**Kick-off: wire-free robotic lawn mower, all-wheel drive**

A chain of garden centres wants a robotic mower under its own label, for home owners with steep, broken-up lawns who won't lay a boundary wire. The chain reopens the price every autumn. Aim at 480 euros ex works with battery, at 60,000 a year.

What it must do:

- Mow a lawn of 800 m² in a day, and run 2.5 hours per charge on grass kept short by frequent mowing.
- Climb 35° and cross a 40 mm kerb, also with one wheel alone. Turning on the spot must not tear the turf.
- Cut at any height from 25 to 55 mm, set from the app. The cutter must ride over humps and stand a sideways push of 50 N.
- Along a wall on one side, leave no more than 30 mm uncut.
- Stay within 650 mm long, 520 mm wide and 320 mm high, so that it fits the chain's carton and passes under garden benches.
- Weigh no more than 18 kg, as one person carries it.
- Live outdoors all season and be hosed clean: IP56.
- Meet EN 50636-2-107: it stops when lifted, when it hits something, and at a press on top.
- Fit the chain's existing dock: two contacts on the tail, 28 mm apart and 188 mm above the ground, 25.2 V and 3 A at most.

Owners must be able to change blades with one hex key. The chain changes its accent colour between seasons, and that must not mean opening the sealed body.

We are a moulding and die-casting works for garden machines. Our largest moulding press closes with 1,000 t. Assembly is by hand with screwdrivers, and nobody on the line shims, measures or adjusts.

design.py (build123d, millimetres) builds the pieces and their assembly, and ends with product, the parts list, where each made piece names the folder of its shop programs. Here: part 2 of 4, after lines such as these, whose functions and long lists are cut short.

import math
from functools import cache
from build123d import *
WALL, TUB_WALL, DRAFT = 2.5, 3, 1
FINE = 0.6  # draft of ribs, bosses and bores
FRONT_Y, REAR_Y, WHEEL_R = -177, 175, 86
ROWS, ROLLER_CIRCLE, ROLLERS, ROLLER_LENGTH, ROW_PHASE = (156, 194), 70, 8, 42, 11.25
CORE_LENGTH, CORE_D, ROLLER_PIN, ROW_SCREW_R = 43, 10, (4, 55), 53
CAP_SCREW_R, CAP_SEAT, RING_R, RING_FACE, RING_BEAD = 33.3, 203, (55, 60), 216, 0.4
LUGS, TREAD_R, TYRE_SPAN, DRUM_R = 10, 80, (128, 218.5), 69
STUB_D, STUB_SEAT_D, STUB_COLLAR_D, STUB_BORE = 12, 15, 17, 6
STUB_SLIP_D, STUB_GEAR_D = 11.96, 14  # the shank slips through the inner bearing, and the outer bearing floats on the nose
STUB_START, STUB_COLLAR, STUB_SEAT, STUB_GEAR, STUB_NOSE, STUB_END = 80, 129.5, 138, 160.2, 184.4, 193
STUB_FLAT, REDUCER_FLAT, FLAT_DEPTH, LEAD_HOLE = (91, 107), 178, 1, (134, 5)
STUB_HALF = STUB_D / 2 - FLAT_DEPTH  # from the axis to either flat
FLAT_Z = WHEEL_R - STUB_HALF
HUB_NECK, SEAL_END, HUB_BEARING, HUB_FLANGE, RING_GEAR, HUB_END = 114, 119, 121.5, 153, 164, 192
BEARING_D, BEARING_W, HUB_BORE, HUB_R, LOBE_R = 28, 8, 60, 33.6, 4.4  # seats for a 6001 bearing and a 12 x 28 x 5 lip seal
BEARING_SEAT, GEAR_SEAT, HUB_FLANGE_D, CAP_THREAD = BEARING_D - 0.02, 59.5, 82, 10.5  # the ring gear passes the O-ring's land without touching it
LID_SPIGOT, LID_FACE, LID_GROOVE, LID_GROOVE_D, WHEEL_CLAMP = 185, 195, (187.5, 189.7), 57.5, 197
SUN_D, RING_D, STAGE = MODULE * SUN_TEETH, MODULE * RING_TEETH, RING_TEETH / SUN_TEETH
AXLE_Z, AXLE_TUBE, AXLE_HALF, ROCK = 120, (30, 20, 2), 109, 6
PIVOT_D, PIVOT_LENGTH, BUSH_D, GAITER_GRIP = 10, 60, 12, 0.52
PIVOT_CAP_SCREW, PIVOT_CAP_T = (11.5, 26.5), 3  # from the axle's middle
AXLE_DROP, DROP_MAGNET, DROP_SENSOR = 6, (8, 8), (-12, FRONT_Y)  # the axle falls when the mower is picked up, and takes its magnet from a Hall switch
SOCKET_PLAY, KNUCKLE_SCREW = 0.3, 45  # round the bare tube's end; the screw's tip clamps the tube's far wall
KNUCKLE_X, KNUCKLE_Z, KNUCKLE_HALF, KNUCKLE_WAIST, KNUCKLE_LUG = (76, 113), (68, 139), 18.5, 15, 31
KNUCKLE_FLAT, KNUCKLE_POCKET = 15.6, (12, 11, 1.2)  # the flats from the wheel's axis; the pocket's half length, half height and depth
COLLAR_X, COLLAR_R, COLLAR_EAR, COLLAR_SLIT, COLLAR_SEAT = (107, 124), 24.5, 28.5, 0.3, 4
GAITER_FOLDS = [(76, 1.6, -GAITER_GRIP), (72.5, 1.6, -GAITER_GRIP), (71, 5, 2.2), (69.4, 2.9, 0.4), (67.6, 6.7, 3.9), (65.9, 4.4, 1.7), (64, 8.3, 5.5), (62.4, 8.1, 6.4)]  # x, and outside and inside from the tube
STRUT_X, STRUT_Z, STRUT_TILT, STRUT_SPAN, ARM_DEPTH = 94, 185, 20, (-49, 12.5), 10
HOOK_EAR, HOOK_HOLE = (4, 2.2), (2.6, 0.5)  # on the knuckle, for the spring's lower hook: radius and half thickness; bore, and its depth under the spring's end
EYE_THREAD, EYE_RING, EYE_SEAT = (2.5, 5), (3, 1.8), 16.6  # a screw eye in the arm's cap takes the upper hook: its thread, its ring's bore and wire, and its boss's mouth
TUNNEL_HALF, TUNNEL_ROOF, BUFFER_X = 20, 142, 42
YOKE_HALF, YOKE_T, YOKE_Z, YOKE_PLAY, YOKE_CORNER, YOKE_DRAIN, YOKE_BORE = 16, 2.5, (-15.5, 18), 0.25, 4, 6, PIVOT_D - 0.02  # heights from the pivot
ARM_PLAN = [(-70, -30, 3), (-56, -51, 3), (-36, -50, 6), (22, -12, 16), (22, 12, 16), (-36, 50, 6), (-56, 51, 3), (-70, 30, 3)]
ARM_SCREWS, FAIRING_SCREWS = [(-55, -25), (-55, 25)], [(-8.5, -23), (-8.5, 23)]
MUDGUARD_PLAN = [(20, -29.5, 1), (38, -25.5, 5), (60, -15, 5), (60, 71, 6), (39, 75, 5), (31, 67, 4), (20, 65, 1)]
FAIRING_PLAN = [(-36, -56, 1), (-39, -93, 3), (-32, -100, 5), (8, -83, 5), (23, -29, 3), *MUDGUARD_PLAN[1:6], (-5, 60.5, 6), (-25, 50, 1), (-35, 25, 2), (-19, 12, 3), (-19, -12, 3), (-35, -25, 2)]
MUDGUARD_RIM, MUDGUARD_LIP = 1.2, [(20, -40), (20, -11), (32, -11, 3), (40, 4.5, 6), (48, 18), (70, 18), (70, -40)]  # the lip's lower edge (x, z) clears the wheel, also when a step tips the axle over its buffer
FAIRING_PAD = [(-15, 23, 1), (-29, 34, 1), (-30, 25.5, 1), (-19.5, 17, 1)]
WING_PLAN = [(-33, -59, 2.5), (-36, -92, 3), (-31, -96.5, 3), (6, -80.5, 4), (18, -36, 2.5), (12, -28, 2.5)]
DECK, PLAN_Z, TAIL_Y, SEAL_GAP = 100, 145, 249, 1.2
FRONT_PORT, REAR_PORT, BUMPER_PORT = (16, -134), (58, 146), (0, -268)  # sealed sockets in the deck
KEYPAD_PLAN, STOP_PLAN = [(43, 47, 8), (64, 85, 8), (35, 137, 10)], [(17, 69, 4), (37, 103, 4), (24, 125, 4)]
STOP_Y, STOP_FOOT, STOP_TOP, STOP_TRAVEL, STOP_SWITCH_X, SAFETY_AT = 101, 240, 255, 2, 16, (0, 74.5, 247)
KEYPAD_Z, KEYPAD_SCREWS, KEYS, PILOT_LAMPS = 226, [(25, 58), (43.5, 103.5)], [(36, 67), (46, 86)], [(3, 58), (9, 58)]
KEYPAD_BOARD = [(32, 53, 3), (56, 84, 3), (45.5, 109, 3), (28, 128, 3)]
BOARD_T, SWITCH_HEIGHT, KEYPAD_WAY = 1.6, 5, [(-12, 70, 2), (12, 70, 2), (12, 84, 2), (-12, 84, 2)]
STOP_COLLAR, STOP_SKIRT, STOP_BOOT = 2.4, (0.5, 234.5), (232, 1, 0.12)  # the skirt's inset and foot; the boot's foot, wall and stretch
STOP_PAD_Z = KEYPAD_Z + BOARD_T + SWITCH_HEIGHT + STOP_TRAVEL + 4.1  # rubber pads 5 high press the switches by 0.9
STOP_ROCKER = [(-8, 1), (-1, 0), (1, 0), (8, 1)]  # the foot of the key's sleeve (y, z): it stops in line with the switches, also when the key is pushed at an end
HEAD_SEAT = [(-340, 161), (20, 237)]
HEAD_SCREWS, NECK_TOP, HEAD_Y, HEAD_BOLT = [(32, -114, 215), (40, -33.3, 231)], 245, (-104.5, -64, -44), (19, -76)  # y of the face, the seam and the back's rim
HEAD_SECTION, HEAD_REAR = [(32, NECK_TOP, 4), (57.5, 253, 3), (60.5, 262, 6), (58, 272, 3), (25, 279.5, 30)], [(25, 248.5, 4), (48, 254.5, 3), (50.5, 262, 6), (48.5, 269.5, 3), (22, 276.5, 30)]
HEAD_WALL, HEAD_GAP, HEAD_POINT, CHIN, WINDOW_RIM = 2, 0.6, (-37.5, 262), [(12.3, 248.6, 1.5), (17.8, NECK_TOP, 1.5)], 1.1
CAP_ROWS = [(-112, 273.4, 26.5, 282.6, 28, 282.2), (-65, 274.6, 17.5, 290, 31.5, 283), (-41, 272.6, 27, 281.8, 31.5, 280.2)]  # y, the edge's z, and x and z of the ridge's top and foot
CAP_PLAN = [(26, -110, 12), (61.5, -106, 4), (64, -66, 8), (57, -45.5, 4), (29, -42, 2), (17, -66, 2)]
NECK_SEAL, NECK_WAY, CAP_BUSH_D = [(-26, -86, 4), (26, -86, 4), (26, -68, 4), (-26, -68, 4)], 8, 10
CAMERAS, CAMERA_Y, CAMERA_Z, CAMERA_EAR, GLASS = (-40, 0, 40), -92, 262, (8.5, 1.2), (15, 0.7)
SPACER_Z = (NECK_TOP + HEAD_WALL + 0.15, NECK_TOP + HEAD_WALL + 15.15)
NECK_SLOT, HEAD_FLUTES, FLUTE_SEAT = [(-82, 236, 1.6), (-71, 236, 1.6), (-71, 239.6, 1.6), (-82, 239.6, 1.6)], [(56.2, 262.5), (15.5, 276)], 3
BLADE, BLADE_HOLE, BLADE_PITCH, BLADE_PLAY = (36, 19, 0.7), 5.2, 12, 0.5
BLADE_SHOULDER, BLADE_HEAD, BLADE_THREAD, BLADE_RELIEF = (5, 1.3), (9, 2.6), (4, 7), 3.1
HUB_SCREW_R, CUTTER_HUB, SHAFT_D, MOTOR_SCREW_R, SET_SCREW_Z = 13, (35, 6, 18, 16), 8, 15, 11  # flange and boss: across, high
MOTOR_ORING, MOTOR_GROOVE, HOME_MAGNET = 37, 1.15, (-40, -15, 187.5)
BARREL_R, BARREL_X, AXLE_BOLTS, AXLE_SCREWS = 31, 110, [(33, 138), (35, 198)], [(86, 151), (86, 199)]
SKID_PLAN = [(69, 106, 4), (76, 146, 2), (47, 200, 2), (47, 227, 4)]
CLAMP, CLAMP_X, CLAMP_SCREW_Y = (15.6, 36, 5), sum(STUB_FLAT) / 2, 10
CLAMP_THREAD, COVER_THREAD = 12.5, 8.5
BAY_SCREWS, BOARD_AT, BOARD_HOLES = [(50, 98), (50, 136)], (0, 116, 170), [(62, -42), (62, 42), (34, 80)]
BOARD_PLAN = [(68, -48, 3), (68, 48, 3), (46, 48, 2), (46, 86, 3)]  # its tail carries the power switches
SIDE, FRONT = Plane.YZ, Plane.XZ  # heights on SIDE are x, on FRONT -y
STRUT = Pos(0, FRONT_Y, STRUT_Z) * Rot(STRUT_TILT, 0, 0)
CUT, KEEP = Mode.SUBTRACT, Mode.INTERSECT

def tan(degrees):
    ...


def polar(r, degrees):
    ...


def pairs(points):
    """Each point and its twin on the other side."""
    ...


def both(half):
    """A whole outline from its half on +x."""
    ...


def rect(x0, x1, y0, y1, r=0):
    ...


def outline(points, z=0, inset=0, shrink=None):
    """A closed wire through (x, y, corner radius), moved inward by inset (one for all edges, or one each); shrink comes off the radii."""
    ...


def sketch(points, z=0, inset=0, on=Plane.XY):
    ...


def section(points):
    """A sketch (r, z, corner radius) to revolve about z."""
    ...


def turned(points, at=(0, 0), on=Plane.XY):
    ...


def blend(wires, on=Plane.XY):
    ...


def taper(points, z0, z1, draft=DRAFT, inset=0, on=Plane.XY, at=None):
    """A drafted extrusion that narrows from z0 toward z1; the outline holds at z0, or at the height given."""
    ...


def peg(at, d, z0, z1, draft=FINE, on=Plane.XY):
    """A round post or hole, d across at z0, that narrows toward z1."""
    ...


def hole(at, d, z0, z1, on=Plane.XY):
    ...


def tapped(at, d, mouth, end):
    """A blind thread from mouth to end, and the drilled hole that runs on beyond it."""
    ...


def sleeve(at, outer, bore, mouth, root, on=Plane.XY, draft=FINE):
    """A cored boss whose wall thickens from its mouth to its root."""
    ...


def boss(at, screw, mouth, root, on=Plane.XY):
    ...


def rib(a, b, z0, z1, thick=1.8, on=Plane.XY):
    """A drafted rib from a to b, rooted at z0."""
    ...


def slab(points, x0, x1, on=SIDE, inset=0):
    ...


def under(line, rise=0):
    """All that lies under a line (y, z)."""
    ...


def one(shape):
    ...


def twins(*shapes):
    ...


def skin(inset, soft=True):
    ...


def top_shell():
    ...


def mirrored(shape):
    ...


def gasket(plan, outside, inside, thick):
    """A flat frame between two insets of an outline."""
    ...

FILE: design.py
# Keypad

def make_keypad_panel():
    board = KEYPAD_Z + BOARD_T
    with BuildPart() as panel:
        add(top_shell())
        extrude(sketch(both(KEYPAD_PLAN), 200), 60, dir=(0, 0, 1), mode=KEEP)
        add([one(s & skin(1.2, False)) for s in (*(boss(p, 2.9, board, 250) for p in pairs(KEYPAD_SCREWS)), taper(both(STOP_PLAN), 250, STOP_FOOT, FINE, -STOP_COLLAR, at=STOP_FOOT))])
        add([one(peg(p, 15.5, STOP_FOOT, 250, -DRAFT) & skin(1.2, False)) for p in pairs(KEYS)])
        add([taper(both(STOP_PLAN), 252, STOP_FOOT - 2, FINE, -0.3, at=STOP_FOOT), *(hole(p, 2.4, 240, 250) for p in pairs(PILOT_LAMPS)), *(peg(p, 11.6, STOP_FOOT, 250, DRAFT) for p in pairs(KEYS))], mode=CUT)
    return panel.part


def make_key():
    """A rubber key on a thin web, with a stem down to its switch; the panel, on z = 0, presses its skirt on the board."""
    skirt = STOP_FOOT - KEYPAD_Z - BOARD_T
    stem = skirt - SWITCH_HEIGHT - 0.35
    with BuildPart() as key:
        revolve(section([(0, 5.6), (5.2, 5.4, 0.8), (5.3, 0), (7.6, 0), (7.4, -skirt), (6.4, -skirt), (6.2, -0.9), (3, -0.9), (1.8, -stem), (0, -stem)]), Axis.Z)
    return key.part


def make_stop_key():
    plan, board = both(STOP_PLAN), KEYPAD_Z + BOARD_T
    cap = lambda inset: blend([outline(plan, z, inset + lean, inset) for z, lean in ((STOP_FOOT - 2, 0), (251.5 - inset * 0.4, 0.2), (STOP_TOP - inset, 4))])
    notch = lambda inset: taper(rect(-11, 11, 60, 80, 2), 258, SAFETY_AT[2] - inset, inset=-inset)
    with BuildPart() as key:
        add(cap(0))
        extrude(sketch(plan, STOP_FOOT - 2, -1.6), 2, dir=(0, 0, 1))
        add([cap(2) - notch(2), notch(0)], mode=CUT)
        add(taper(plan, STOP_FOOT - 2, STOP_SKIRT[1], FINE, STOP_SKIRT[0]) - taper(plan, STOP_FOOT - 2, STOP_SKIRT[1], -FINE, 2))  # the boot's seat
        add(sleeve((0, STOP_Y), 13.2, 10.7, board + STOP_TRAVEL, STOP_TOP - 1, draft=1.3) - under([(STOP_Y + y, z) for y, z in STOP_ROCKER], board + STOP_TRAVEL))
        add([peg(at, 3.6, STOP_TOP - 1, STOP_PAD_Z, 1.3) for at in pairs([(STOP_SWITCH_X, STOP_Y)])])
        add(hole(SAFETY_AT, 7.1, SAFETY_AT[2] - 0.5, SAFETY_AT[2] + 1), mode=CUT)
    return key.part


def make_stop_boot():
    """A rolling diaphragm, bonded to the panel's collar and stretched on the key's skirt, that keeps the rain from the board."""
    plan, (foot, wall, stretch) = both(STOP_PLAN), STOP_BOOT
    inner, outer, top = STOP_SKIRT[0] + stretch, -STOP_COLLAR - 0.03, STOP_FOOT + 2.2
    with BuildPart() as boot:
        add(taper(plan, top, foot, FINE, outer - wall, at=STOP_FOOT))
        add([taper(plan, top, STOP_FOOT - 2.5, FINE, outer, at=STOP_FOOT), taper(plan, STOP_FOOT, foot, FINE, inner, at=STOP_FOOT - 2)], mode=CUT)
        add(taper(plan, STOP_FOOT, foot + wall, FINE, outer, at=STOP_FOOT) - taper(plan, STOP_FOOT, foot + wall, -FINE, inner - wall, at=STOP_FOOT - 2), mode=CUT)
    return boot.part


def make_safety_key():
    """It lies in the stop key's notch. Its magnet holds it on a steel washer, and a Hall switch on the board below senses it."""
    with BuildPart() as key:
        add(taper(rect(-10.5, 10.5, 69.5, 79.5, 2), SAFETY_AT[2], STOP_TOP - 0.5, 4))
        add(twins(taper(rect(4.8, 8.7, 71.3, 77.7, 1), SAFETY_AT[2], STOP_TOP - 2.3, 4)), mode=CUT)
        add([hole(SAFETY_AT, 6.05, SAFETY_AT[2], SAFETY_AT[2] + 3), peg(SAFETY_AT, 5, SAFETY_AT[2] + 3, STOP_TOP - 2.3)], mode=CUT)
    return key.part


def make_keypad_board():
    with BuildPart() as board:
        extrude(sketch(both(KEYPAD_BOARD)), BOARD_T, dir=(0, 0, 1))
        with Locations(pairs(KEYPAD_SCREWS)):
            Hole(1.6)
    return board.part


def make_main_board():
    with BuildPart() as board:
        extrude(sketch(both(BOARD_PLAN)), BOARD_T, dir=(0, 0, 1))
        with Locations(pairs(BOARD_HOLES)):
            Hole(1.6)
    return board.part


# Vision head

def neck_tower(inset):
    return blend([outline(rect(-36, 36, -104, -52, 5), 205, inset), outline(rect(-31, 31, -100, -57, 5), NECK_TOP - inset, inset)])


def neck_slots(reach):
    """The shallow slot in each flank of the neck, and what lies outside it as far as reach."""
    return twins(taper(NECK_SLOT, reach, 30.2, 3, on=SIDE, at=32))


def make_neck():
    plan = [(21, -114, 2), (25, -124, 3), (53, -124, 6), (53, -28, 8), (27, -28, 3), (22, -34, 3)]
    grille = lambda inset: taper(rect(-18, 18, -112, -95.5, 3), NECK_TOP + 5, 205, inset=-inset) - under(HEAD_SEAT, 3 - inset)
    with BuildPart() as neck:
        add(taper(both(plan), 200, 240, 2, at=215) & under(HEAD_SEAT, 3))
        add(neck_tower(0))
        # Cooling ribs along the flange
        for x, y0, y1 in ((40, -118, -66), (44.5, -118, -66), (49, -118, -66), (40, -62, -48), (44.5, -62, -48), (49, -62, -48)):
            add(twins(one(rib((x, y0), (x, y1), 205, 240, 2.4) & under(HEAD_SEAT, 6))))
        add([peg(p, 10.6, p[2], p[2] - 8, -6) for p in pairs(HEAD_SCREWS)])
        add([under(HEAD_SEAT), neck_tower(3) - grille(3), grille(0)], mode=CUT)
        add([one(rib((x, -104), (x, -95), 212, 236, 2.3) & neck_tower(0.3)) - under(HEAD_SEAT, 1) for x in (-12.5, -7.5, -2.5, 2.5, 7.5, 12.5)])
        add([peg(p, 5, p[2], p[2] - 12, 1.5) for p in pairs(HEAD_SCREWS)], mode=CUT)
        add([hole(p, 4, NECK_TOP - 4, NECK_TOP) for p in pairs([HEAD_BOLT])] + [hole((0, HEAD_BOLT[1]), NECK_WAY, NECK_TOP - 4, NECK_TOP)], mode=CUT)
        add(taper(NECK_SEAL, NECK_TOP, NECK_TOP - 0.9, 10, -0.5) - taper(NECK_SEAL, NECK_TOP, NECK_TOP - 0.9, -10, 2.9), mode=CUT)  # the seal's groove
        add(neck_slots(33), mode=CUT)
    return neck.part


def head_body(inset):
    """The front half as a solid."""
    front, seam, _ = HEAD_Y
    face = front + 2 * inset
    return blend([outline(both(HEAD_SECTION), -y, inset + (seam - y) * tan(FINE)) for y in (face, seam)], FRONT)


def camera_screws():
    return [(x + side * CAMERA_EAR[0], CAMERA_Z) for x in CAMERAS for side in (1, -1)]


def window_plan():
    return both([*CHIN, *HEAD_SECTION])


def make_head_housing():
    front, seam, _ = HEAD_Y
    floor, wall = front + HEAD_WALL, front + 2 * HEAD_WALL
    with BuildPart() as housing:
        add(head_body(0))
        # A ledge along each flank
        add(twins(taper([(40, 246, 1), (50, 246, 1), (54.5, 252.6, 1), (40, 250, 1)], -seam, -front - 7, on=FRONT)))
        add([head_body(HEAD_WALL), taper(window_plan(), -front, -floor, 2, WINDOW_RIM + 0.3, FRONT)], mode=CUT)
        # Bosses for the back's screws and for the cameras
        add([one(peg(p, 4.8, -seam, -wall + 0.5, -FINE, FRONT) & head_body(0.6)) for p in pairs(HEAD_FLUTES)])
        add([boss(p, 2.2, -CAMERA_Y, -wall + 0.5, FRONT) for p in camera_screws()])
        add([peg(p, 1.76, -seam, -seam + 7.5, on=FRONT) for p in pairs(HEAD_FLUTES)] + [peg((x, CAMERA_Z), 10.6, -wall, -floor, 2, FRONT) for x in CAMERAS], mode=CUT)
        add([hole(p, 4, NECK_TOP - 1, NECK_TOP + 4) for p in pairs([HEAD_BOLT])] + [hole((0, HEAD_BOLT[1]), NECK_WAY, NECK_TOP - 1, NECK_TOP + 4)], mode=CUT)
        add([hole(p, CAP_BUSH_D, 272, 282) for p in pairs([HEAD_BOLT])], mode=CUT)
    return housing.part


def back_body(inset):
    """The rear half as a solid: it narrows from the seam, and ends in two facets that meet in a ridge."""
    (_, seam, rear), (ridge, z) = HEAD_Y, HEAD_POINT
    start, reach = seam + HEAD_GAP, 1.4
    far = [(a[0] + (b[0] - a[0]) * reach, a[1] + (b[1] - a[1]) * reach, a[2]) for a, b in zip(HEAD_SECTION, HEAD_REAR)]
    body = blend([outline(both(HEAD_SECTION), -start, inset * 1.08), outline(both(far), -start - (rear - start) * reach, inset * 1.08)], FRONT)
    point = slab([(-90, z - 28), (2 * rear - ridge, z - 28), (ridge, z), (2 * rear - ridge, z + 28), (-90, z + 28)], -70, 70, inset=inset)
    corners = slab(both([(72, -90), (72, rear - 15), (40, ridge + 0.5)]), 230, 290, Plane.XY, inset)
    return one(body & point & corners)


def make_head_back():
    (_, seam, rear), flutes = HEAD_Y, pairs(HEAD_FLUTES)
    with BuildPart() as back:
        add(back_body(0))
        # Seven fins on the roof
        add([one(slab([(seam, 278), (seam, 280.4), (rear - 0.8, 278.3), (rear + 0.6, 274)], x - 2, x + 2) & rib((x, 260), (x, 290), -seam - HEAD_GAP, -rear - 1, 1.7, FRONT)) for x in range(-9, 10, 3)])
        add(back_body(HEAD_WALL) - [peg(p, 8, -seam, -rear - 8, -FINE, FRONT) for p in flutes], mode=CUT)
        # The four screws lie in flutes; their pads bottom on the front half, and leave the seal its gap
        add([peg(p, 3.7, -seam - HEAD_GAP, -seam, 3, FRONT) for p in flutes])
        (x, z), (u, v) = HEAD_FLUTES
        add(twins(*(taper(plan, -seam - FLUTE_SEAT, -rear - 8, -FINE, on=FRONT) for plan in (rect(x - 2.4, x + 9, z - 2.4, z + 2.4, 2.3), rect(u - 2.4, u + 2.4, v - 2.4, v + 9, 2.3)))), mode=CUT)
        add([hole(p, 2.4, -seam, -seam - FLUTE_SEAT, FRONT) for p in flutes], mode=CUT)
    return back.part


def make_back_seal():
    return gasket(both(HEAD_SECTION), 0.2, 1.7, 1)


def make_head_window():
    """It lies flush in the head's face, and holds the three cover glasses down."""
    front, (glass, thick) = -HEAD_Y[0], GLASS
    back = front - HEAD_WALL
    with BuildPart() as window:
        add(taper(window_plan(), front, back, 2, WINDOW_RIM + 0.7, FRONT))
        add([turned([(0, back), (glass / 2 + 0.15, back), (glass / 2 + 0.1, back + thick), (6.9, back + thick), (7, back + 1.3), (8.6, front), (0, front)], (x, CAMERA_Z), FRONT) for x in CAMERAS], mode=CUT)
    return window.part


def cap_body(inset):
    """The white lid: two arched wings, and a ridge that rises and narrows toward the seam, then falls and widens to the rear."""
    arch = lambda edge, foot, low: ((66 + foot) / 2, (edge - 1.2 + low) / 2 + 0.8 - inset, 120)
    wires = [outline(both([(66, 258), (66, edge - 1.2 - inset), arch(edge, foot, low), (foot - inset / 8, low - inset), (half - inset / 8, top - inset)]), -y) for y, edge, half, top, foot, low in CAP_ROWS]
    return blend(wires, FRONT)


def make_head_cap():
    with BuildPart() as cap:
        add(cap_body(0))
        extrude(sketch(both(CAP_PLAN), 250), 50, dir=(0, 0, 1), mode=KEEP)
        add(cap_body(2), mode=CUT)
        add([one(boss(p, 3.5, SPACER_Z[1], 292) & cap_body(1)) for p in pairs([HEAD_BOLT])])
        add(twins(one(rib((61, -96.5), (61, -74.5), 277, 266, 1.8) & cap_body(1))))
    return cap.part

# Hub drive

def lobed(z0, z1, grow=0.0, draft=FINE):
    """The hub's outline: a drum with six screw bosses, which drive the wheel like splines."""
    lobes = [peg(polar(CAP_SCREW_R, 60 * k), 2 * (LOBE_R + grow), z0, z1, draft) for k in range(6)]
    return one(peg((0, 0), 2 * (HUB_R + grow), z0, z1, draft).fuse(*lobes))


def across_flats(half, z0, z1):
    """What two opposite flats, half from the axis, take off a shaft."""
    return [slab(rect(-9, 9, side * half, side * 12), z0, z1, Plane.XY) for side in (1, -1)]


def make_stub_axle():
    """Its upper flat takes the wheel's torque and ends in a shoulder; screw or clamp bears on the lower one."""
    r, slip, gear, seat, collar, lead = STUB_D / 2, STUB_SLIP_D / 2, STUB_GEAR_D / 2, STUB_SEAT_D / 2, STUB_COLLAR_D / 2, 0.5
    with BuildPart() as stub:
        revolve(section([(0, STUB_END), (slip - lead, STUB_END), (slip, STUB_END - lead), (slip, STUB_NOSE), (gear - 0.3, STUB_NOSE), (gear, STUB_NOSE - 0.3), (gear, STUB_GEAR + lead), (seat, STUB_GEAR),
                         (seat, STUB_SEAT), (collar, STUB_SEAT), (collar, STUB_COLLAR), (r, STUB_COLLAR), (r, HUB_BEARING), (slip, HUB_BEARING - 1), (slip, STUB_START + lead), (slip - lead, STUB_START),
                         (STUB_BORE / 2, STUB_START), (STUB_BORE / 2, STUB_SEAT), (0, STUB_SEAT + STUB_BORE / 2 / tan(70))]), Axis.Z)
        add([across_flats(STUB_HALF, STUB_START, KNUCKLE_X[1])[0], across_flats(STUB_HALF, *STUB_FLAT)[1], *across_flats(gear - FLAT_DEPTH, REDUCER_FLAT, STUB_END)], mode=CUT)
        add(hole((0, LEAD_HOLE[0]), LEAD_HOLE[1], 0, 10, FRONT), mode=CUT)
    return stub.part


def cap_screws():
    return [polar(CAP_SCREW_R, 60 * k) for k in range(6)]


def hub_casting(stock):
    seat, gear, land, web, end, mouth = BEARING_SEAT / 2 - stock, GEAR_SEAT / 2 - stock, HUB_BORE / 2, 11, HUB_END + stock, HUB_BEARING + BEARING_W + 1
    rim_r = HUB_FLANGE_D / 2 + stock
    if stock:
        neck, lead, bore = [(seat + stock / 4, HUB_NECK)], [(seat, mouth)], [(gear - stock / 2, RING_GEAR + stock), (gear + stock / 2, end)]
    else:
        neck, lead = [(seat + 0.5, HUB_NECK), (seat, HUB_NECK + 0.8)], [(seat, mouth - 0.8), (seat + 0.5, mouth)]
        bore = [(gear, RING_GEAR), (gear, LID_SPIGOT - 0.5), (land, LID_SPIGOT), (land, end - 0.9), (land + 0.5, end)]
    with BuildPart() as hub:
        revolve(section([(17.8, HUB_NECK), (18, 122), (19.3, 123), (19.5, 127), (33, 135, 2), (33.4, HUB_FLANGE - 4), (rim_r, HUB_FLANGE - 3.5),
                         (rim_r, HUB_FLANGE), (0, HUB_FLANGE), (0, HUB_NECK)]), Axis.Z)
        add(lobed(HUB_FLANGE, end))
        with PolarLocations(0, 12, 15):
            add(one(slab([(18.5, 128), (18.5, 123.2), (31, 132.5), (31, 135)], -2, 2, FRONT) & rib((15, 0), (34, 0), 136, 122, 2.2)))
        revolve(section([(0, HUB_NECK), *neck, (seat, SEAL_END - stock), (web, SEAL_END - stock), (web, HUB_BEARING + stock), (seat - stock / 4, HUB_BEARING + stock),
                         *lead, (16.5, mouth), (28.5, 137), (28.9, RING_GEAR + stock), *bore, (0, end)]), Axis.Z, mode=CUT)
        add([peg(at, 3, end, end - 9, 1.5) if stock else tapped(at, 4, end, end - CAP_THREAD) for at in cap_screws()], mode=CUT)
    return hub.part


def make_hub():
    return hub_casting(0)


def lid_casting(stock):
    spigot, seat, root = HUB_BORE / 2 - 0.03 + stock, BEARING_SEAT / 2 - stock, LID_GROOVE_D / 2
    lead = [(seat + stock / 4, LID_SPIGOT)] if stock else [(seat + 0.5, LID_SPIGOT), (seat, LID_SPIGOT + 0.8)]
    groove = [] if stock else [(spigot, LID_GROOVE[0]), (root, LID_GROOVE[0]), (root, LID_GROOVE[1]), (spigot, LID_GROOVE[1])]
    with BuildPart() as lid:
        add(lobed(HUB_END, LID_FACE, -0.4))
        add(peg((0, 0), 34, LID_FACE, LID_FACE + 2, 10))
        revolve(section([(0, LID_SPIGOT), (spigot - 0.5, LID_SPIGOT), (spigot - stock / 4, LID_SPIGOT + 0.8), *groove, (spigot, HUB_END), (0, HUB_END)]), Axis.Z)
        revolve(section([(0, LID_SPIGOT), *lead, (seat, STUB_END - stock), (11, STUB_END - stock), (10.5, STUB_END + 1), (0, STUB_END + 1)]), Axis.Z, mode=CUT)
        revolve(section([(17, LID_SPIGOT), (26, LID_SPIGOT), (25.6, HUB_END), (17.4, HUB_END)]), Axis.Z, mode=CUT)
        with PolarLocations(CAP_SCREW_R, 6):
            add(hole((0, 0), 4.6, HUB_END, LID_FACE), mode=CUT)
    return lid.part


def make_hub_lid():
    return lid_casting(0)


def ring(bore, outside, z0, z1):
    with BuildPart() as part:
        revolve(section(rect(bore / 2, outside / 2, z0, z1)), Axis.Z)
    return part.part


def make_stator():
    with BuildPart() as stator:
        revolve(section([(STUB_SEAT_D / 2 - 0.015, STUB_SEAT), (10, STUB_SEAT), (10, 141), (12, 141), (12, 138.5, 2), (22, 138.5, 2), (22, 141), (23.5, 141), (23.5, 153), (22, 153),
                         (22, 155.5, 2), (14.5, 155.5, 2), (14.5, 153), (9, 153), (9, 155), (STUB_SEAT_D / 2 - 0.015, 155)]), Axis.Z)
    return stator.part


def make_rotor():
    with BuildPart() as rotor:
        revolve(section([(24, 140), (27.5, 140), (27.5, 158.5), (14, 158.5), (14, 163), (10, 163), (10, 160), (11.995, 160), (11.995, 155), (14, 155), (14, 156.5), (24, 156.5)]), Axis.Z)
    return rotor.part


def planets(z0, z1):
    """Three of them; the reducer's gears are drawn without teeth, just inside their pitch circles."""
    return [hole(polar((RING_D + SUN_D) / 4, 120 * k), (RING_D - SUN_D) / 2 - 0.4, z0, z1) for k in range(3)]


def make_reducer_ring():
    outside = GEAR_SEAT / 2 + 0.04
    with BuildPart() as gear:
        revolve(section([(11, RING_GEAR), (outside, RING_GEAR), (outside, STUB_NOSE), (RING_D / 2, STUB_NOSE), (RING_D / 2, RING_GEAR + 1.2), (11, RING_GEAR + 1.2)]), Axis.Z)
    return gear.part


def make_reducer_sun():
    with BuildPart() as sun:
        revolve(section([(7.7, 160.3), (10.015, 160.3), (10.015, 163.5), (SUN_D / 2, 163.5), (SUN_D / 2, 169.5), (STUB_GEAR_D / 2 + 0.2, 169.5), (STUB_GEAR_D / 2 + 0.2, 161), (7.7, 161)]), Axis.Z)
    return sun.part


def make_reducer_stage():
    """The first stage's planets and carrier, with the second stage's sun."""
    with BuildPart() as stage:
        add([*planets(165.5, 169.7), hole((0, 0), 50, 169.7, 171.7), hole((0, 0), SUN_D, 171.7, REDUCER_FLAT - 0.2)])
        add(hole((0, 0), STUB_GEAR_D + 0.1, RING_GEAR, STUB_NOSE), mode=CUT)
    return stage.part


def make_reducer_carrier():
    """The second stage's planets and carrier, keyed on the stub axle's two flats."""
    with BuildPart() as carrier:
        add([*planets(172, REDUCER_FLAT), hole((0, 0), 50, REDUCER_FLAT, 182), hole((0, 0), 19, 182, STUB_NOSE)])
        add(hole((0, 0), STUB_GEAR_D + 0.04, REDUCER_FLAT, STUB_END) - across_flats(STUB_GEAR_D / 2 - FLAT_DEPTH + 0.07, REDUCER_FLAT, STUB_END), mode=CUT)
    return carrier.part


def round_the_lip(points, angle):
    """Six short arcs of a section (r from the cap's lip, z from its face)."""
    lip = RING_R[0] - 0.5 - RING_BEAD
    arc = Solid.revolve(section([(lip + r, RING_FACE + z) for r, z in points]), angle, Axis.Z)
    return [Rot(0, 0, 30 - angle / 2 + 60 * k) * arc for k in range(6)]


def barb_windows():
    return round_the_lip([(0.2, -12), (2.6, -12), (1.6, -1), (-0.06, -1)], 15)


def make_wheel_cap():
    dish = RING_R[0] - 0.5
    with BuildPart() as cap:
        revolve(section([(0, 211), (27, 211, 3), (37.5, 205), (41.5, 204.5, 1), (42.5, WHEEL_CLAMP + 2.2), (45.5, WHEEL_CLAMP + 2.2), (dish - 1.3, RING_FACE - 0.3), (dish - RING_BEAD, RING_FACE - 0.3),
                         (dish - RING_BEAD, RING_FACE - 2), (RING_R[1] + 0.8, RING_FACE - 2), (RING_R[1] + 0.8, RING_FACE - 3.6), (dish, RING_FACE - 3.6), (46.8, WHEEL_CLAMP), (40.3, WHEEL_CLAMP),
                         (39.5, 202.4), (36.8, 202.8), (26.3, 208.8), (0, 208.8)]), Axis.Z)
        with PolarLocations(0, 6):
            add(one(peg((CAP_SCREW_R, 0), 13, 211, CAP_SEAT - 2.2, 3) & turned([(0, 195), (41, 195), (41, 203.5), (37, 204), (26.6, 210), (0, 210)])))
        with PolarLocations(CAP_SCREW_R, 6):
            add(sleeve((0, 0), 8, 4.7, LID_FACE, CAP_SEAT - 2))
            add([peg((0, 0), 9.2, CAP_SEAT, 212, -3), hole((0, 0), 4.5, CAP_SEAT - 3, CAP_SEAT)], mode=CUT)
        # Six barbs hold the ring, each over a window
        add(barb_windows(), mode=CUT)
        add(round_the_lip([(-0.1, -1.46), (RING_BEAD + 0.1, -1.1), (RING_BEAD + 0.1, -0.9), (-0.1, -0.35)], 14))
    return cap.part


def make_wheel_ring():
    """Its inner lip springs over the barbs on the cap."""
    dish, back = RING_R[0] - 0.5, RING_FACE - 2
    with BuildPart() as trim:
        revolve(section([(dish, back), (RING_R[1], back), (RING_R[1], RING_FACE, 0.6), (dish + 0.2, RING_FACE, 0.3), (dish + 0.15, back + 0.9), (dish - RING_BEAD + 0.02, back + 0.58), (dish - RING_BEAD + 0.02, back + 0.35)]), Axis.Z)
    return trim.part


# Omni wheel

def roller_r(t):
    """The barrel's radius at t from its middle: all rollers together make the wheel's circle."""
    return math.sqrt(WHEEL_R ** 2 - t * t) - ROLLER_CIRCLE


def make_roller():
    end, core = ROLLER_LENGTH / 2, CORE_D / 2
    crown = Edge.make_three_point_arc((roller_r(end), 0, -end), (roller_r(0), 0, 0), (roller_r(end), 0, end))
    spots = [(roller_r(end), 0, end), (core - 0.25, 0, end), (core, 0, 0), (core - 0.25, 0, -end), (roller_r(end), 0, -end)]
    barrel = Face(Wire([crown, *(Edge.make_line(a, b) for a, b in zip(spots, spots[1:]))]))
    barrel = barrel.fillet_2d(2.5, [v for v in barrel.vertices() if v.X > core + 1])
    with BuildPart() as roller:
        revolve(barrel, Axis.Z)
        # Seven grooves, bridged by four bars along the barrel
        grooves = Compound([turned([(roller_r(t) - 1.8, t - 1), (20, t - 1.4), (20, t + 1.4), (roller_r(t) - 1.8, t + 1)]) for t in range(-15, 16, 5)])
        add(grooves - slab(rect(-25, 25, -1.1, 1.1), -end, end, Plane.XY) - slab(rect(-1.1, 1.1, -25, 25), -end, end, Plane.XY), mode=CUT)
    return roller.part


def make_roller_core():
    end, tip, core, bore = ROLLER_LENGTH / 2, CORE_LENGTH / 2, CORE_D / 2, (ROLLER_PIN[0] + 0.25) / 2
    half = [(bore, 3), (bore + 0.18, tip), (core - 0.25, tip), (core - 0.25, end)]
    with BuildPart() as bush:
        revolve(section([*half, (core, 0), *((r, -z) for r, z in reversed(half))]), Axis.Z)
    return bush.part


@cache
def omni_post():
    """Half of the post between two rollers, on +x: a mitred elbow round the pins' ends, on a cored wedge."""
    half, face, r = 180 / ROLLERS, CORE_LENGTH / 2 + 0.25, 6.3
    pin = Rot(0, 0, -half) * Plane((ROLLER_CIRCLE, 0, 0), x_dir=(1, 0, 0), z_dir=(0, 1, 0)).location
    wedge = slab([(-26, 0), (-26, -8), (-15, -8), (0, -r), (0, 0)], face, 34, Plane.XY)
    side = pin * one(hole((0, 0), 2 * r, face, 34) + wedge - hole((0, 0), ROLLER_PIN[0], face - 1, ROLLER_PIN[1] / 2 + 0.2))
    side = one(side & slab(rect(40, 90, -30, 0), 0, 12, Plane.XY))
    pocket = taper([(60.5, -0.8), (71.5, -4.6), (71.5, 4.6), (60.5, 0.8)], 0, 4.4, 3)
    return one(side + side.mirror(Plane.XZ) - pocket)


def omni_half(phase):
    """What carrier and clamp ring share: a splined plate and eight half posts."""
    with BuildPart() as half:
        add(peg((0, 0), 102, 0, 3))
        with PolarLocations(0, ROLLERS, phase + 180 / ROLLERS):
            add([omni_post(), taper([(48, -7), (58, -2.2), (58, 2.2), (48, 7)], 0, 3)])
        add(lobed(0, 3, 0.15, 0), mode=CUT)
    return half.part


def row_screws(phase):
    return [polar(ROW_SCREW_R, phase + 180 / ROLLERS + 90 * k) for k in range(4)]


def make_omni_carrier():
    with BuildPart() as carrier:
        add(omni_half(ROW_PHASE))
        add(sleeve((0, 0), 93, 88.6, (ROWS[1] - ROWS[0]) / 2, 2))
        add([peg(at, 6.2, 2, 8.5) for at in row_screws(ROW_PHASE)])
        add([peg(at, 2.3, 0, 8.5) for at in row_screws(ROW_PHASE)], mode=CUT)
    return carrier.part


def make_omni_clamp_ring():
    places = [(x, -y) for x, y in row_screws(ROW_PHASE)]
    with BuildPart() as clamp:
        add(omni_half(-ROW_PHASE))
        add([s for at in places for s in (hole(at, 3.2, 0, 3), peg(at, 6.2, 3, 9, -2))], mode=CUT)
    return clamp.part


# Rear wheel

def drum(grow, z0, z1):
    """The rim's outside with its driving ribs; the tyre's inside is smaller, and is stretched over it."""
    keys = [Rot(0, 0, 360 / LUGS * k) * taper(rect(DRUM_R - 3, DRUM_R + 2, -1.5, 1.5), z0, 190, FINE) for k in range(LUGS)]
    return one(peg((0, 0), 2 * (DRUM_R + grow), z0, z1).fuse(*keys))


def make_rear_rim():
    start, end = TYRE_SPAN[0], RING_FACE - 6
    with BuildPart() as wheel:
        add(drum(0, start + 2.5, end))
        add(peg((0, 0), 2 * DRUM_R + 6, start, start + 2.5))
        revolve(section([(0, start), (DRUM_R - 2.5, start), (DRUM_R - 2.9, HUB_FLANGE), (0, HUB_FLANGE)]), Axis.Z, mode=CUT)
        revolve(section([(0, HUB_FLANGE + 3), (DRUM_R - 3.6, HUB_FLANGE + 3), (DRUM_R - 3, end), (0, end)]), Axis.Z, mode=CUT)
        add(sleeve((0, 0), 89, 85, WHEEL_CLAMP, HUB_FLANGE + 2))
        with PolarLocations(0, LUGS, 180 / LUGS):
            add(rib((43.6, 0), (DRUM_R - 2.5, 0), HUB_FLANGE + 2, WHEEL_CLAMP - 4, 2.2))
        add(lobed(HUB_FLANGE, HUB_FLANGE + 3, 0.15, 0), mode=CUT)
    return wheel.part


def make_rear_tyre():
    start, end, middle, bead = TYRE_SPAN[0] + 2.5, TYRE_SPAN[1], 175, RING_FACE - 6
    tread = lambda sink: [(74 - sink, start + sink / 2, 1), (TREAD_R - 1 - sink, 138, 14), (TREAD_R - sink, middle), (TREAD_R - 1 - sink, 205, 14), (66 - sink, end - sink, 5)]
    sunk = turned([(0, start + 1), *tread(2), (0, end - 2)])
    with BuildPart() as tyre:
        revolve(section([(DRUM_R - 5, start), *tread(0), (RING_R[1] + 2.5, end, 1.5), (RING_R[1] + 1, RING_FACE - 3.6), (57, RING_FACE - 3.6), (57, bead), (DRUM_R - 5, bead)]), Axis.Z)
        add(drum(-1.6, start, bead), mode=CUT)
        # Two staggered rows of lugs; between them, patches of grooves over the shoulder that run on as two dashes
        for phase, lug, root, way in ((90, [(77, 166), (WHEEL_R, 171, 2), (WHEEL_R, 204, 4), (70.5, 213), (72, 200)], 188, 1),
                                      (90 + 180 / LUGS, [(77, 186), (WHEEL_R, 181, 2), (WHEEL_R, 140, 4), (76, 132.5), (74, 145)], 160, -1)):
            tooth = slab(lug, -5, 5, FRONT) & slab([(70, -5), (90, -1.4), (90, 1.4), (70, 5)], start, end, Plane.XY)
            cuts = [slab(rect(73, 90, -1.2, 1.2), root + 15 * way, root + 32 * way, Plane.XY) - sunk]
            cuts += [slab(rect(TREAD_R - 1.2 - u / 35, 90, -1, 1), root + u * way, root + (u + 3.5) * way, Plane.XY) for u in (1, 8)]  # shallow, so that they strip off the mould
            with PolarLocations(0, LUGS, phase):
                add(tooth)
            add([Rot(0, 0, phase + 360 / LUGS * (k + 0.5) + 4 * j) * cut for k in range(LUGS) for j in range(-2, 3) for cut in cuts], mode=CUT)
    return tyre.part


# Front axle

def make_axle_tube():
    wide, high, wall = AXLE_TUBE
    with BuildPart() as tube:
        with BuildSketch(SIDE):
            RectangleRounded(wide, high, 2 * wall)
            RectangleRounded(wide - 2 * wall, high - 2 * wall, wall, mode=CUT)
        extrude(amount=AXLE_HALF, both=True)
        add([hole((0, 0), BUSH_D, -wide, wide, FRONT), *(hole((x, 0), 5.5, -wide, 0, FRONT) for x in (STRUT_X, -STRUT_X))], mode=CUT)
    return tube.part


def make_pivot_bush():
    with BuildPart() as bush:
        revolve(section([(PIVOT_D / 2 + 0.1, -2.6), (BUSH_D / 2 - 0.03, -2.6), (BUSH_D / 2 - 0.03, 0), (8.5, 0), (8.45, 1.9), (PIVOT_D / 2 + 0.15, 1.9)]), Axis.Z)
    return bush.part


def yoke_reach(z):
    """To the outside of a cheek, which leans as the tunnel's wall does."""
    return TUNNEL_HALF - YOKE_PLAY - z * tan(DRAFT)


def make_pivot_yoke():
    """It holds the pivot pin and slides between the tunnel's walls, so that the axle drops straight and the wheels' torque can't tip it."""
    (foot, top), floor = YOKE_Z, YOKE_Z[0] + YOKE_T
    outside = both([(yoke_reach(foot), foot, 2 * YOKE_T), (yoke_reach(top), top)])
    inside = both([(yoke_reach(floor) - YOKE_T, floor, YOKE_T), (yoke_reach(top) - YOKE_T, top)])
    with BuildPart() as yoke:
        add(slab(outside, -YOKE_HALF, YOKE_HALF))
        add(slab(inside, -YOKE_HALF, YOKE_HALF), mode=CUT)
        chamfer(yoke.edges().filter_by(Axis.Y).group_by(Axis.Z)[-1], YOKE_CORNER)
        add([hole((0, 0), YOKE_BORE, -TUNNEL_HALF, TUNNEL_HALF, FRONT), hole((0, 0), YOKE_DRAIN, foot, floor)], mode=CUT)
    return yoke.part


def make_pivot_cap():
    """It closes the chassis' saddle and catches the pivot pin when the axle drops; y counts from the axle's middle."""
    (x, y), foot, seat = PIVOT_CAP_SCREW, DECK - PIVOT_CAP_T, AXLE_Z - AXLE_DROP - PIVOT_D / 2
    post = rect(-5.2, 5.2, TUNNEL_HALF + 1, PIVOT_LENGTH / 2, 1)
    with BuildPart() as cap:
        add([taper(rect(-x - 5, x + 5, TUNNEL_HALF + 0.9, y + 5, 3), foot, DECK), taper(post, DECK, seat + 1.2, FINE)])
        add([taper(post, foot, seat - 2.5, FINE, 2.3), hole((0, AXLE_Z - AXLE_DROP), PIVOT_D, -PIVOT_LENGTH, 0, FRONT), *(hole(at, 3.9, foot, DECK) for at in pairs([(x, y)]))], mode=CUT)
    return cap.part


def gaiter_body(face):
    """Its outside (1) or inside (2); the folds grow toward the chassis, and turn to follow its flank."""
    (wide, high, wall), (start, *_), (end, *_) = AXLE_TUBE, GAITER_FOLDS[1], GAITER_FOLDS[-1]
    plan = rect(-wide / 2, wide / 2, -high / 2, high / 2, 2 * wall)
    rings = [(fold[0] + land, fold[face]) for fold in GAITER_FOLDS for land in ((0.2, -0.2) if end < fold[0] < start else (0,))]
    return blend([Pos(0, 0, x) * Rot(0, -5 * max(start - x, 0) / (start - end), 0) * outline(plan, 0, -grow, -0.5 * grow) for x, grow in rings])


def make_gaiter():
    with BuildPart() as gaiter:
        add(gaiter_body(1))
        add(gaiter_body(2), mode=CUT)
    return gaiter.part


def knuckle_pins(length):
    """The cored holes for the two screws, from length outside the casting."""
    foot, back = KNUCKLE_Z[0] - 1.5, -FRONT_Y - KNUCKLE_LUG
    pin = lambda mouth, tip: [(0, mouth - length), (8, mouth - length), (8, mouth), (1.9, mouth), (1.65, tip), (0, tip)]
    return turned(pin(foot, WHEEL_R - 7.5), (STRUT_X, FRONT_Y)), turned(pin(back, -FRONT_Y - 17), (STRUT_X, AXLE_Z), FRONT)


def knuckle_scallops(length):
    """The two flats on the knuckle's underside, and what lies under them as far as length."""
    flats = [Pos(STRUT_X - 1, FRONT_Y, WHEEL_R) * Rot(side * 48, 0, 0) * outline(rect(-12, 12, -10, 10, 5), -KNUCKLE_FLAT) for side in (1, -1)]
    return [blend([flat, Pos(0, 0, -length) * flat.offset_2d(length * tan(3))]) for flat in flats]


def knuckle_pocket(length):
    """The pocket in the knuckle's front, and what lies before it as far as length."""
    (long, high, deep), floor = KNUCKLE_POCKET, KNUCKLE_HALF - KNUCKLE_POCKET[2] - FRONT_Y
    return taper(rect(STRUT_X - long, STRUT_X + long, AXLE_Z - high + 2, AXLE_Z + high, 4), floor, floor + deep + length, -6, on=FRONT)


def d_outline(grow, x):
    """The bore for the stub axle, round with one flat on top."""
    r, half = STUB_D / 2 + grow, STUB_HALF + grow
    left, right = ((FRONT_Y + side * math.sqrt(r * r - half * half), WHEEL_R + half, x) for side in (-1, 1))
    return Wire([Edge.make_three_point_arc(left, (FRONT_Y, WHEEL_R - r, x), right), Edge.make_line(right, left)])


def knuckle_casting(machined):
    """A round barrel for the stub axle and a box for the tube, with a waist between them."""
    (inner, outer), (low, top), y, (wide, high, _) = KNUCKLE_X, KNUCKLE_Z, FRONT_Y, AXLE_TUBE
    half, waist, sill, (ear, ear_half) = KNUCKLE_HALF, KNUCKLE_WAIST, AXLE_Z - high / 2, HOOK_EAR
    flank = lambda side: [(y + side * waist, WHEEL_R, 0), (y + side * waist, sill - 4.5, 3), (y + side * half, sill, 4)]
    box = [*flank(1), (y + half, top - 5.2, 5), (y + 4.5, top - 5.2, 1), (y + 2, top, 2), (y - half, top, 11), *reversed(flank(-1))]
    socket, seat = rect(y - wide / 2, y + wide / 2 + SOCKET_PLAY, AXLE_Z - (high + SOCKET_PLAY) / 2, AXLE_Z + (high + SOCKET_PLAY) / 2, 4), STRUT_SPAN[0]
    lug, lug_plan = both([(8.6, half - 1.5, 0), (7.8, 26, 1.5)]), both([(10.4, half - 2, 0), (7.8, 26.5, 0)])
    with BuildPart() as knuckle:
        add([s for end in (inner, outer) for s in (peg((y, WHEEL_R), 2 * half, STRUT_X, end, DRAFT, SIDE), taper(box, STRUT_X, end, on=SIDE))])
        add([taper([(y + u, AXLE_Z + z, r) for z, u, r in lug], STRUT_X, end, 1.5, on=SIDE) & slab([(STRUT_X + x, y + u) for x, u, _ in lug_plan], low, top, Plane.XY) for end in (inner, outer)])
        add(turned([(0, -y - 25), (7, -y - 25), (6.7, -y - KNUCKLE_LUG, 2), (0, -y - KNUCKLE_LUG)], (STRUT_X, AXLE_Z), FRONT))
        add([taper(rect(y - half, y - half + 2, WHEEL_R - 2.6, WHEEL_R + 2.6), STRUT_X, STRUT_X + end, on=SIDE) for end in (-3, 3)])  # a flat for the gate
        # A dish under the spring, with an ear for its hook
        add(STRUT * turned([(0, seat - 6), (2, seat - 6), (11, seat - 3), (12, seat - 0.25), (8.8, seat), (0, seat + 0.5)], (STRUT_X, 0)))
        add([STRUT * taper(rect(-ear, ear, seat - 3, seat + ear, ear - 1), STRUT_X, STRUT_X + end, 3, on=SIDE) for end in (-ear_half, ear_half)])
        add(one(slab([(y + 17, AXLE_Z + 5), (y + 27, AXLE_Z + 5), (y + 27, 141.5), (y + 17, 137.5)], STRUT_X - 1.5, STRUT_X + 1.5)))
        add([STRUT * peg((0, seat - HOOK_HOLE[1]), HOOK_HOLE[0], STRUT_X, STRUT_X + end, -3, SIDE) for end in (-13, 13)], mode=CUT)
        # The barrel is cored from both ends, round a boss for the stub axle and a rib for its screw
        hollow = [(y + u, z, 3) for u, z in both([(5, low + 2.7), (15.2, WHEEL_R - 3), (15.2, WHEEL_R + 4), (waist - 2.6, WHEEL_R + 11), (waist - 2.6, sill - 3)])]
        for end, tip in ((inner, STUB_START), (outer, outer)):
            web = STRUT_X + math.copysign(1.5, end - STRUT_X)
            add(taper(hollow, end, web, on=SIDE) - [peg((y, WHEEL_R), 18, web, tip, 1.3, SIDE), rib((y, low), (y, WHEEL_R), web, (web + tip) / 2, 9.5, SIDE)], mode=CUT)
        add([taper(socket, AXLE_HALF, inner, -FINE, 0.55, SIDE), taper(rect(y - 9, y - 1, 132.4, 136.2, 1), inner, 86, on=SIDE)], mode=CUT)
        add([*knuckle_scallops(12), knuckle_pocket(1)], mode=CUT)
        add(peg((STRUT_X, y), 11, low + 2, low - 1.5, 5))
        if machined:
            add([blend([d_outline(0, inner), d_outline(0, outer - 0.4), d_outline(0.4, outer)], SIDE), slab(socket, inner, AXLE_HALF)], mode=CUT)
            add([hole((STRUT_X, y), 5, low - 2, WHEEL_R), hole((STRUT_X, AXLE_Z), 5, -y - KNUCKLE_LUG, -y, FRONT)], mode=CUT)
        else:
            add([blend([d_outline(-0.2, STUB_START), d_outline(-0.6, outer - 1), d_outline(0.4, outer)], SIDE), *knuckle_pins(1)], mode=CUT)
    return knuckle.part


def make_knuckle_left():
    return knuckle_casting(True)


def make_knuckle_right():
    return mirrored(make_knuckle_left())


def collar_ears():
    return [(sum(COLLAR_X) / 2, side * COLLAR_EAR) for side in (1, -1)]


def collar_half(ear):
    """Half of the collar that grips the knuckle's barrel and keeps grass out of the hub's seal, about the wheel's axis; ear is the height of its two ears."""
    (start, end), face = COLLAR_X, KNUCKLE_X[1]
    with BuildPart() as half:
        add(hole((0, 0), 2 * COLLAR_R, start, end, SIDE) & taper(rect(start, end, -40, 40), COLLAR_SLIT, 30))
        add([one(taper(rect(x - 5, x + 5, *sorted((y * 0.5, y * 1.17)), 4.5), COLLAR_SLIT, ear)) for x, y in collar_ears()])
        add(peg((0, 0), 2 * KNUCKLE_HALF, STRUT_X, end + 1, DRAFT, SIDE), mode=CUT)
        add(hole((0, 0), 2 * (COLLAR_R - WALL), start, end + 1, SIDE) & taper(rect(face - 2.5, end + 3, -40, 40), 0, 30), mode=CUT)
    return half.part


def make_collar_top():
    """It straddles the knuckle's waist, which keeps the collar from turning."""
    with BuildPart() as collar:
        add(collar_half(8.5))
        add(taper(rect(100, KNUCKLE_X[1] + 0.2, -KNUCKLE_WAIST - 0.1, KNUCKLE_WAIST + 0.1), 0, 30, -DRAFT, at=10), mode=CUT)
        add([peg(at, 2.8, COLLAR_SLIT, 8.5) for at in collar_ears()], mode=CUT)
    return collar.part


def make_collar_cap():
    with BuildPart() as collar:
        add(collar_half(COLLAR_SEAT))
        add([s for at in collar_ears() for s in (hole(at, 3.9, 0, COLLAR_SEAT), peg(at, 7.2, COLLAR_SEAT, 30, -DRAFT))], mode=CUT)
    return collar.part


def make_spring_arm():
    seat, screws, (eye, thread) = STRUT_SPAN[1], ARM_SCREWS + FAIRING_SCREWS, EYE_THREAD
    room = taper(ARM_PLAN, -ARM_DEPTH, -WALL, inset=2.2)
    with BuildPart() as arm:
        add(taper(ARM_PLAN, -ARM_DEPTH, 0))
        add(room, mode=CUT)
        grid = [Rot(0, 0, turn) * rib((-90, d), (40, d), -1, -ARM_DEPTH + 1, 1.6) for turn in (34, -34) for d in (turn * 0.35, turn * 0.55, turn * 0.75)]
        add([s for bar in grid for s in (bar & taper(ARM_PLAN, -ARM_DEPTH, 0, inset=1)).solids()])
        add([peg(at, 7.4, -1, -ARM_DEPTH) for at in screws])
        # The flat-topped cap with its grip, and the cup that guides the spring
        revolve(section([(0, -27), (14.6, -27), (16, -1), (16, 2), (15.4, 15, 2.5), (0, 15)]), Axis.Z)
        add(one(taper(rect(-6.5, 6.5, -11.5, 11.5, 3.5), 14, 24, 6) & slab([(-14, 13), (14, 13), (14, 24, 6), (-14, 24, 6)], -8, 8)))
        revolve(section([(0, -27), (13, -27), (12.5, seat), (0, seat)]), Axis.Z, mode=CUT)
        add(taper(rect(-4, 4, -8.5, 8.5, 2), seat, 21, 6), mode=CUT)
        add(rib((-4, 0), (4, 0), 22, EYE_SEAT, 2 * eye + 0.2))  # the screw eye's boss
        add([peg((0, 0), 0.8 * eye, EYE_SEAT, EYE_SEAT + thread + 0.5), *(peg(at, 3, -ARM_DEPTH, 0) for at in screws)], mode=CUT)
    return arm.part


def fairing_sheet(sink):
    """All that lies under the fairing's top: wings and mudguard with a steep step between them, and a hat over the spring arm."""
    stations = (-105, -50, -15, 15, 45, 82)
    rows = [(-45, 0, -8, -8, -8, -8, -10, -22), (22, 0, -8, -8, -8, -9, -20, -46), (28, 0.45, -8, -7.5, -6.5, -8, -21, -51), (37, 0.45, 3, 8.5, 9, 2, -19, -57),
            (42, 0.15, 5, 13, 13, 4.5, -18, -59), (66, 0, 7, 16, 16, 6.5, -17, -62)]
    wires = []
    for x, shift, *heights in rows:
        x += shift * sink
        points = [(x, y, z - sink * (1.35 if y > 40 else 1)) for y, z in zip(stations, heights)]
        feet = [points[-1], (x, stations[-1], -90), (x, stations[0], -90), points[0]]
        wires.append(Wire([Edge.make_spline(points, parameters=stations), *(Edge.make_line(a, b) for a, b in zip(feet, feet[1:]))]))
    return one(blend(wires) + taper(ARM_PLAN, -30, 2 - sink, 4, sink - 2.2, at=0))


def make_fairing_left():
    with BuildPart() as fairing:
        add(fairing_sheet(0) - fairing_sheet(2))
        extrude(sketch(FAIRING_PLAN, -85), 110, dir=(0, 0, 1), mode=KEEP)
        # A bead round the front wing, a pad by each screw, and the rim round the mudguard
        add(one((fairing_sheet(-0.7) - fairing_sheet(1)) & (slab(WING_PLAN, -30, 5, Plane.XY) - slab(WING_PLAN, -30, 5, Plane.XY, 1.8))))
        add([taper([(x, side * y, r) for x, y, r in FAIRING_PAD], 1.5, 2.7, 10) for side in (1, -1)])
        rim_band = (taper(MUDGUARD_PLAN, -62, 18, FINE, 0.1) - taper(MUDGUARD_PLAN, -62, 18, -FINE, 5.3)) & taper(rect(38, 70, -40, 90), -62, 18, FINE)
        add(one((fairing_sheet(-MUDGUARD_RIM) - fairing_sheet(1)) & rim_band))
        # The lip that is turned down along its front edge, and runs out over the wheel
        lip_band = taper(MUDGUARD_PLAN, 18, -30, FINE, 0.1) - taper(MUDGUARD_PLAN, 18, -30, -FINE, 2.4)
        add(one((lip_band & fairing_sheet(1) & taper(rect(27, 70, -40, 30), 18, -30, FINE)) - slab(MUDGUARD_LIP, -60, 40, FRONT)))
        add([peg(at, 10, 1, 3.2, 10) for at in FAIRING_SCREWS])
        add([hole((0, 0), 33, -1, 4), *(hole(at, 3.9, 0, 4) for at in FAIRING_SCREWS)], mode=CUT)
    return fairing.part


def make_fairing_right():
    return mirrored(make_fairing_left())

# Rear axle

def barrel(inset, x0, x1):
    return hole((REAR_Y, WHEEL_R), 2 * (BARREL_R - inset), x0, x1, SIDE)


@cache
def skid_body(inset):
    """The cover as a solid: a half barrel from wheel to wheel, and a sloping skid in the middle."""
    belly = under([(90, 96), (112, 75), (124, 69), (170, 55.2), (185, 55.6), (232, 76)], inset * 1.1)
    round_part = barrel(inset, -120, 120) & taper(rect(-BARREL_X, BARREL_X, 130, 220), WHEEL_R, 50, inset=inset)
    return one(round_part + (taper(both(SKID_PLAN), WHEEL_R, 50, 2, inset) - belly))


def make_axle_cover():
    with BuildPart() as cover:
        add(skid_body(0))
        fan = [((0, 112), (0, 226)), *pairs_of_lines([((20, 112), (28, 226)), ((41, 112), (52, 200)), ((61, 114), (76, 200)), ((93, 148), (93, 202))])]
        add([one(rib(a, b, WHEEL_R - 3, 50, 2.8) & (Pos(0, 0, -3.2) * skid_body(0.5))) for a, b in fan])
        add(skid_body(WALL), mode=CUT)
        add([one(peg(at, 15, WHEEL_R, 50, -FINE) & skid_body(1)) for at in pairs(AXLE_BOLTS)] + [one(peg(at, 11.4, WHEEL_R, 55, -FINE) & skid_body(0.8)) for at in pairs(AXLE_SCREWS)])
        add([peg(at, 10.4, WHEEL_R - 4, 48, -FINE) for at in pairs(AXLE_BOLTS)] + [peg(at, 7.5, WHEEL_R - 3, 55, -FINE) for at in pairs(AXLE_SCREWS)], mode=CUT)
        add([hole(at, 5.3, WHEEL_R - 4, WHEEL_R) for at in pairs(AXLE_BOLTS)] + [hole(at, 4.4, WHEEL_R - 3, WHEEL_R) for at in pairs(AXLE_SCREWS)], mode=CUT)
        add(twins(hole((REAR_Y, WHEEL_R), STUB_D + 1, BARREL_X - 5, 120, SIDE)), mode=CUT)
    return cover.part


def pairs_of_lines(lines):
    return [tuple((side * x, y) for x, y in line) for line in lines for side in (1, -1)]


@cache
def beam_body(inset):
    plan = both([SKID_PLAN[0], (76, REAR_Y - BARREL_R, 1), (91, REAR_Y - BARREL_R, 0), (91, REAR_Y + BARREL_R, 0), (47, REAR_Y + BARREL_R, 1), SKID_PLAN[3]])
    collar = barrel(inset, 80, 120) & taper(rect(89, BARREL_X, 130, 220), WHEEL_R, 125, inset=inset)
    bridge = taper(rect(80, 95, REAR_Y - 20, REAR_Y + 20), WHEEL_R, DECK - 3) if inset else collar
    return one(taper(plan, WHEEL_R, DECK - inset, 2, inset).fuse(*twins(collar), *twins(bridge)) if inset else taper(plan, WHEEL_R, DECK, 2).fuse(*twins(collar)))


def clamp_screws():
    return pairs([(CLAMP_X, REAR_Y + side * CLAMP_SCREW_Y) for side in (1, -1)])


def make_stub_clamp():
    """It bears on the stub axle's flat, and so takes the wheel's torque."""
    with BuildPart() as clamp:
        with BuildSketch():
            RectangleRounded(*CLAMP[:2], 4)
            with GridLocations(0, 2 * CLAMP_SCREW_Y, 1, 2):
                Circle(5.3 / 2, mode=CUT)
        extrude(amount=CLAMP[2])
    return clamp.part


def stub_bed(x0, x1):
    """The room for a rear stub axle in its saddles, flat on top."""
    return one(hole((REAR_Y, WHEEL_R), STUB_D, x0, x1, SIDE) & slab(rect(REAR_Y - 9, REAR_Y + 9, WHEEL_R - 9, WHEEL_R + STUB_HALF), x0, x1))


def beam_casting(machined):
    post_foot = FLAT_Z + 0.3
    with BuildPart() as beam:
        add(beam_body(0))
        add(beam_body(WALL), mode=CUT)
        add([peg(at, 11.5, DECK - 1, WHEEL_R, 1.5) for at in pairs(AXLE_BOLTS)] + [rib((x, y - 4 - 1.5 * (y < REAR_Y)), (x, y + 4 + 1.5 * (y > REAR_Y)), DECK - 1, WHEEL_R, 7.8) for x, y in pairs(AXLE_SCREWS)])
        # A rib and the end wall are saddles for each stub axle; posts that end short of its clamp are tied to both walls
        add(twins(one(rib((CLAMP_X, 140), (CLAMP_X, 210), 118, WHEEL_R, 4) & barrel(1, 80, BARREL_X))))
        add(twins(*(one(rib((90.5, y), (BARREL_X - 1.5, y), 118, WHEEL_R + 1, 5) & barrel(1, 80, BARREL_X)) for y in (REAR_Y - CLAMP_SCREW_Y, REAR_Y + CLAMP_SCREW_Y))))
        add([one(peg(at, 9, post_foot, 118, -FINE) & barrel(1, -BARREL_X, BARREL_X)) for at in clamp_screws()])
        add(taper(rect(-120, 120, REAR_Y - STUB_D / 2, REAR_Y + STUB_D / 2), WHEEL_R, FLAT_Z, -2), mode=CUT)
        add([peg(at, 5.6, WHEEL_R, DECK) for at in pairs(AXLE_BOLTS)], mode=CUT)
        add([*twins(stub_bed(75, 120)), *(peg(at, 19, DECK, DECK - 3, -2) for at in pairs([REAR_PORT]))], mode=CUT)
        for places, d, mouth, deep in ((clamp_screws(), 5, post_foot, CLAMP_THREAD), (pairs(AXLE_SCREWS), 4, WHEEL_R, COVER_THREAD)):
            add([tapped(at, d, mouth, mouth + deep) if machined else peg(at, 0.76 * d, mouth, mouth + deep, 1.5) for at in places], mode=CUT)
    return beam.part


def make_axle_beam():
    return beam_casting(True)


# Cutters and lift

def hub_screws():
    return [polar(HUB_SCREW_R, 90 + 120 * k) for k in range(3)]


def motor_screws(at=(0, 0)):
    return [(at[0] + x, at[1] + y) for x, y in (polar(MOTOR_SCREW_R, 45 + 90 * k) for k in range(4))]


def motor_groove(at, z):
    """For the O-ring between a cutter motor's face and the floor that it stands on."""
    r = MOTOR_ORING / 2
    return turned([(r - 0.2, z), (r - 0.15, z - MOTOR_GROOVE), (r + 1.7, z - MOTOR_GROOVE), (r + 1.75, z)], at)


def make_blade():
    length, width, thick = BLADE
    with BuildPart() as blade:
        with BuildSketch():
            with Locations((BLADE_PITCH / 2, 0)):
                RectangleRounded(length, width, 0.5)
            with Locations((0, 0), (BLADE_PITCH, 0)):
                Circle(BLADE_HOLE / 2, mode=CUT)
        extrude(amount=thick)
        # Both long edges are ground, from below
        add([slab([(side * width / 2, thick), (side * width / 2, -0.1), (side * (width / 2 - (thick + 0.1) / tan(20)), -0.1)], -length, length) for side in (1, -1)], mode=CUT)
    return blade.part


def make_blade_screw():
    (shoulder, long), (head, high), (thread, length) = BLADE_SHOULDER, BLADE_HEAD, BLADE_THREAD
    with BuildPart() as screw:
        revolve(section([(0, -length), (thread / 2 - 0.4, -length), (thread / 2, -length + 0.4), (thread / 2, -0.9), (BLADE_RELIEF / 2, -0.9), (BLADE_RELIEF / 2, 0), (shoulder / 2, 0), (shoulder / 2, long), (head / 2, long),
                         (head / 2, long + high - 1), (head / 2 - 1.5, long + high), (0, long + high)]), Axis.Z)
        with BuildSketch(Plane.XY.offset(long + high)):
            RegularPolygon(1.25, 6, major_radius=False)
        extrude(amount=-1.8, mode=CUT)
    return screw.part


def insert_boss(at, z):
    """A boss on a disc, and the hole in it for a brass insert."""
    return peg(at, 10.5, z + 1, z + 7.5), peg(at, 5, z, z + 7.5, 0)
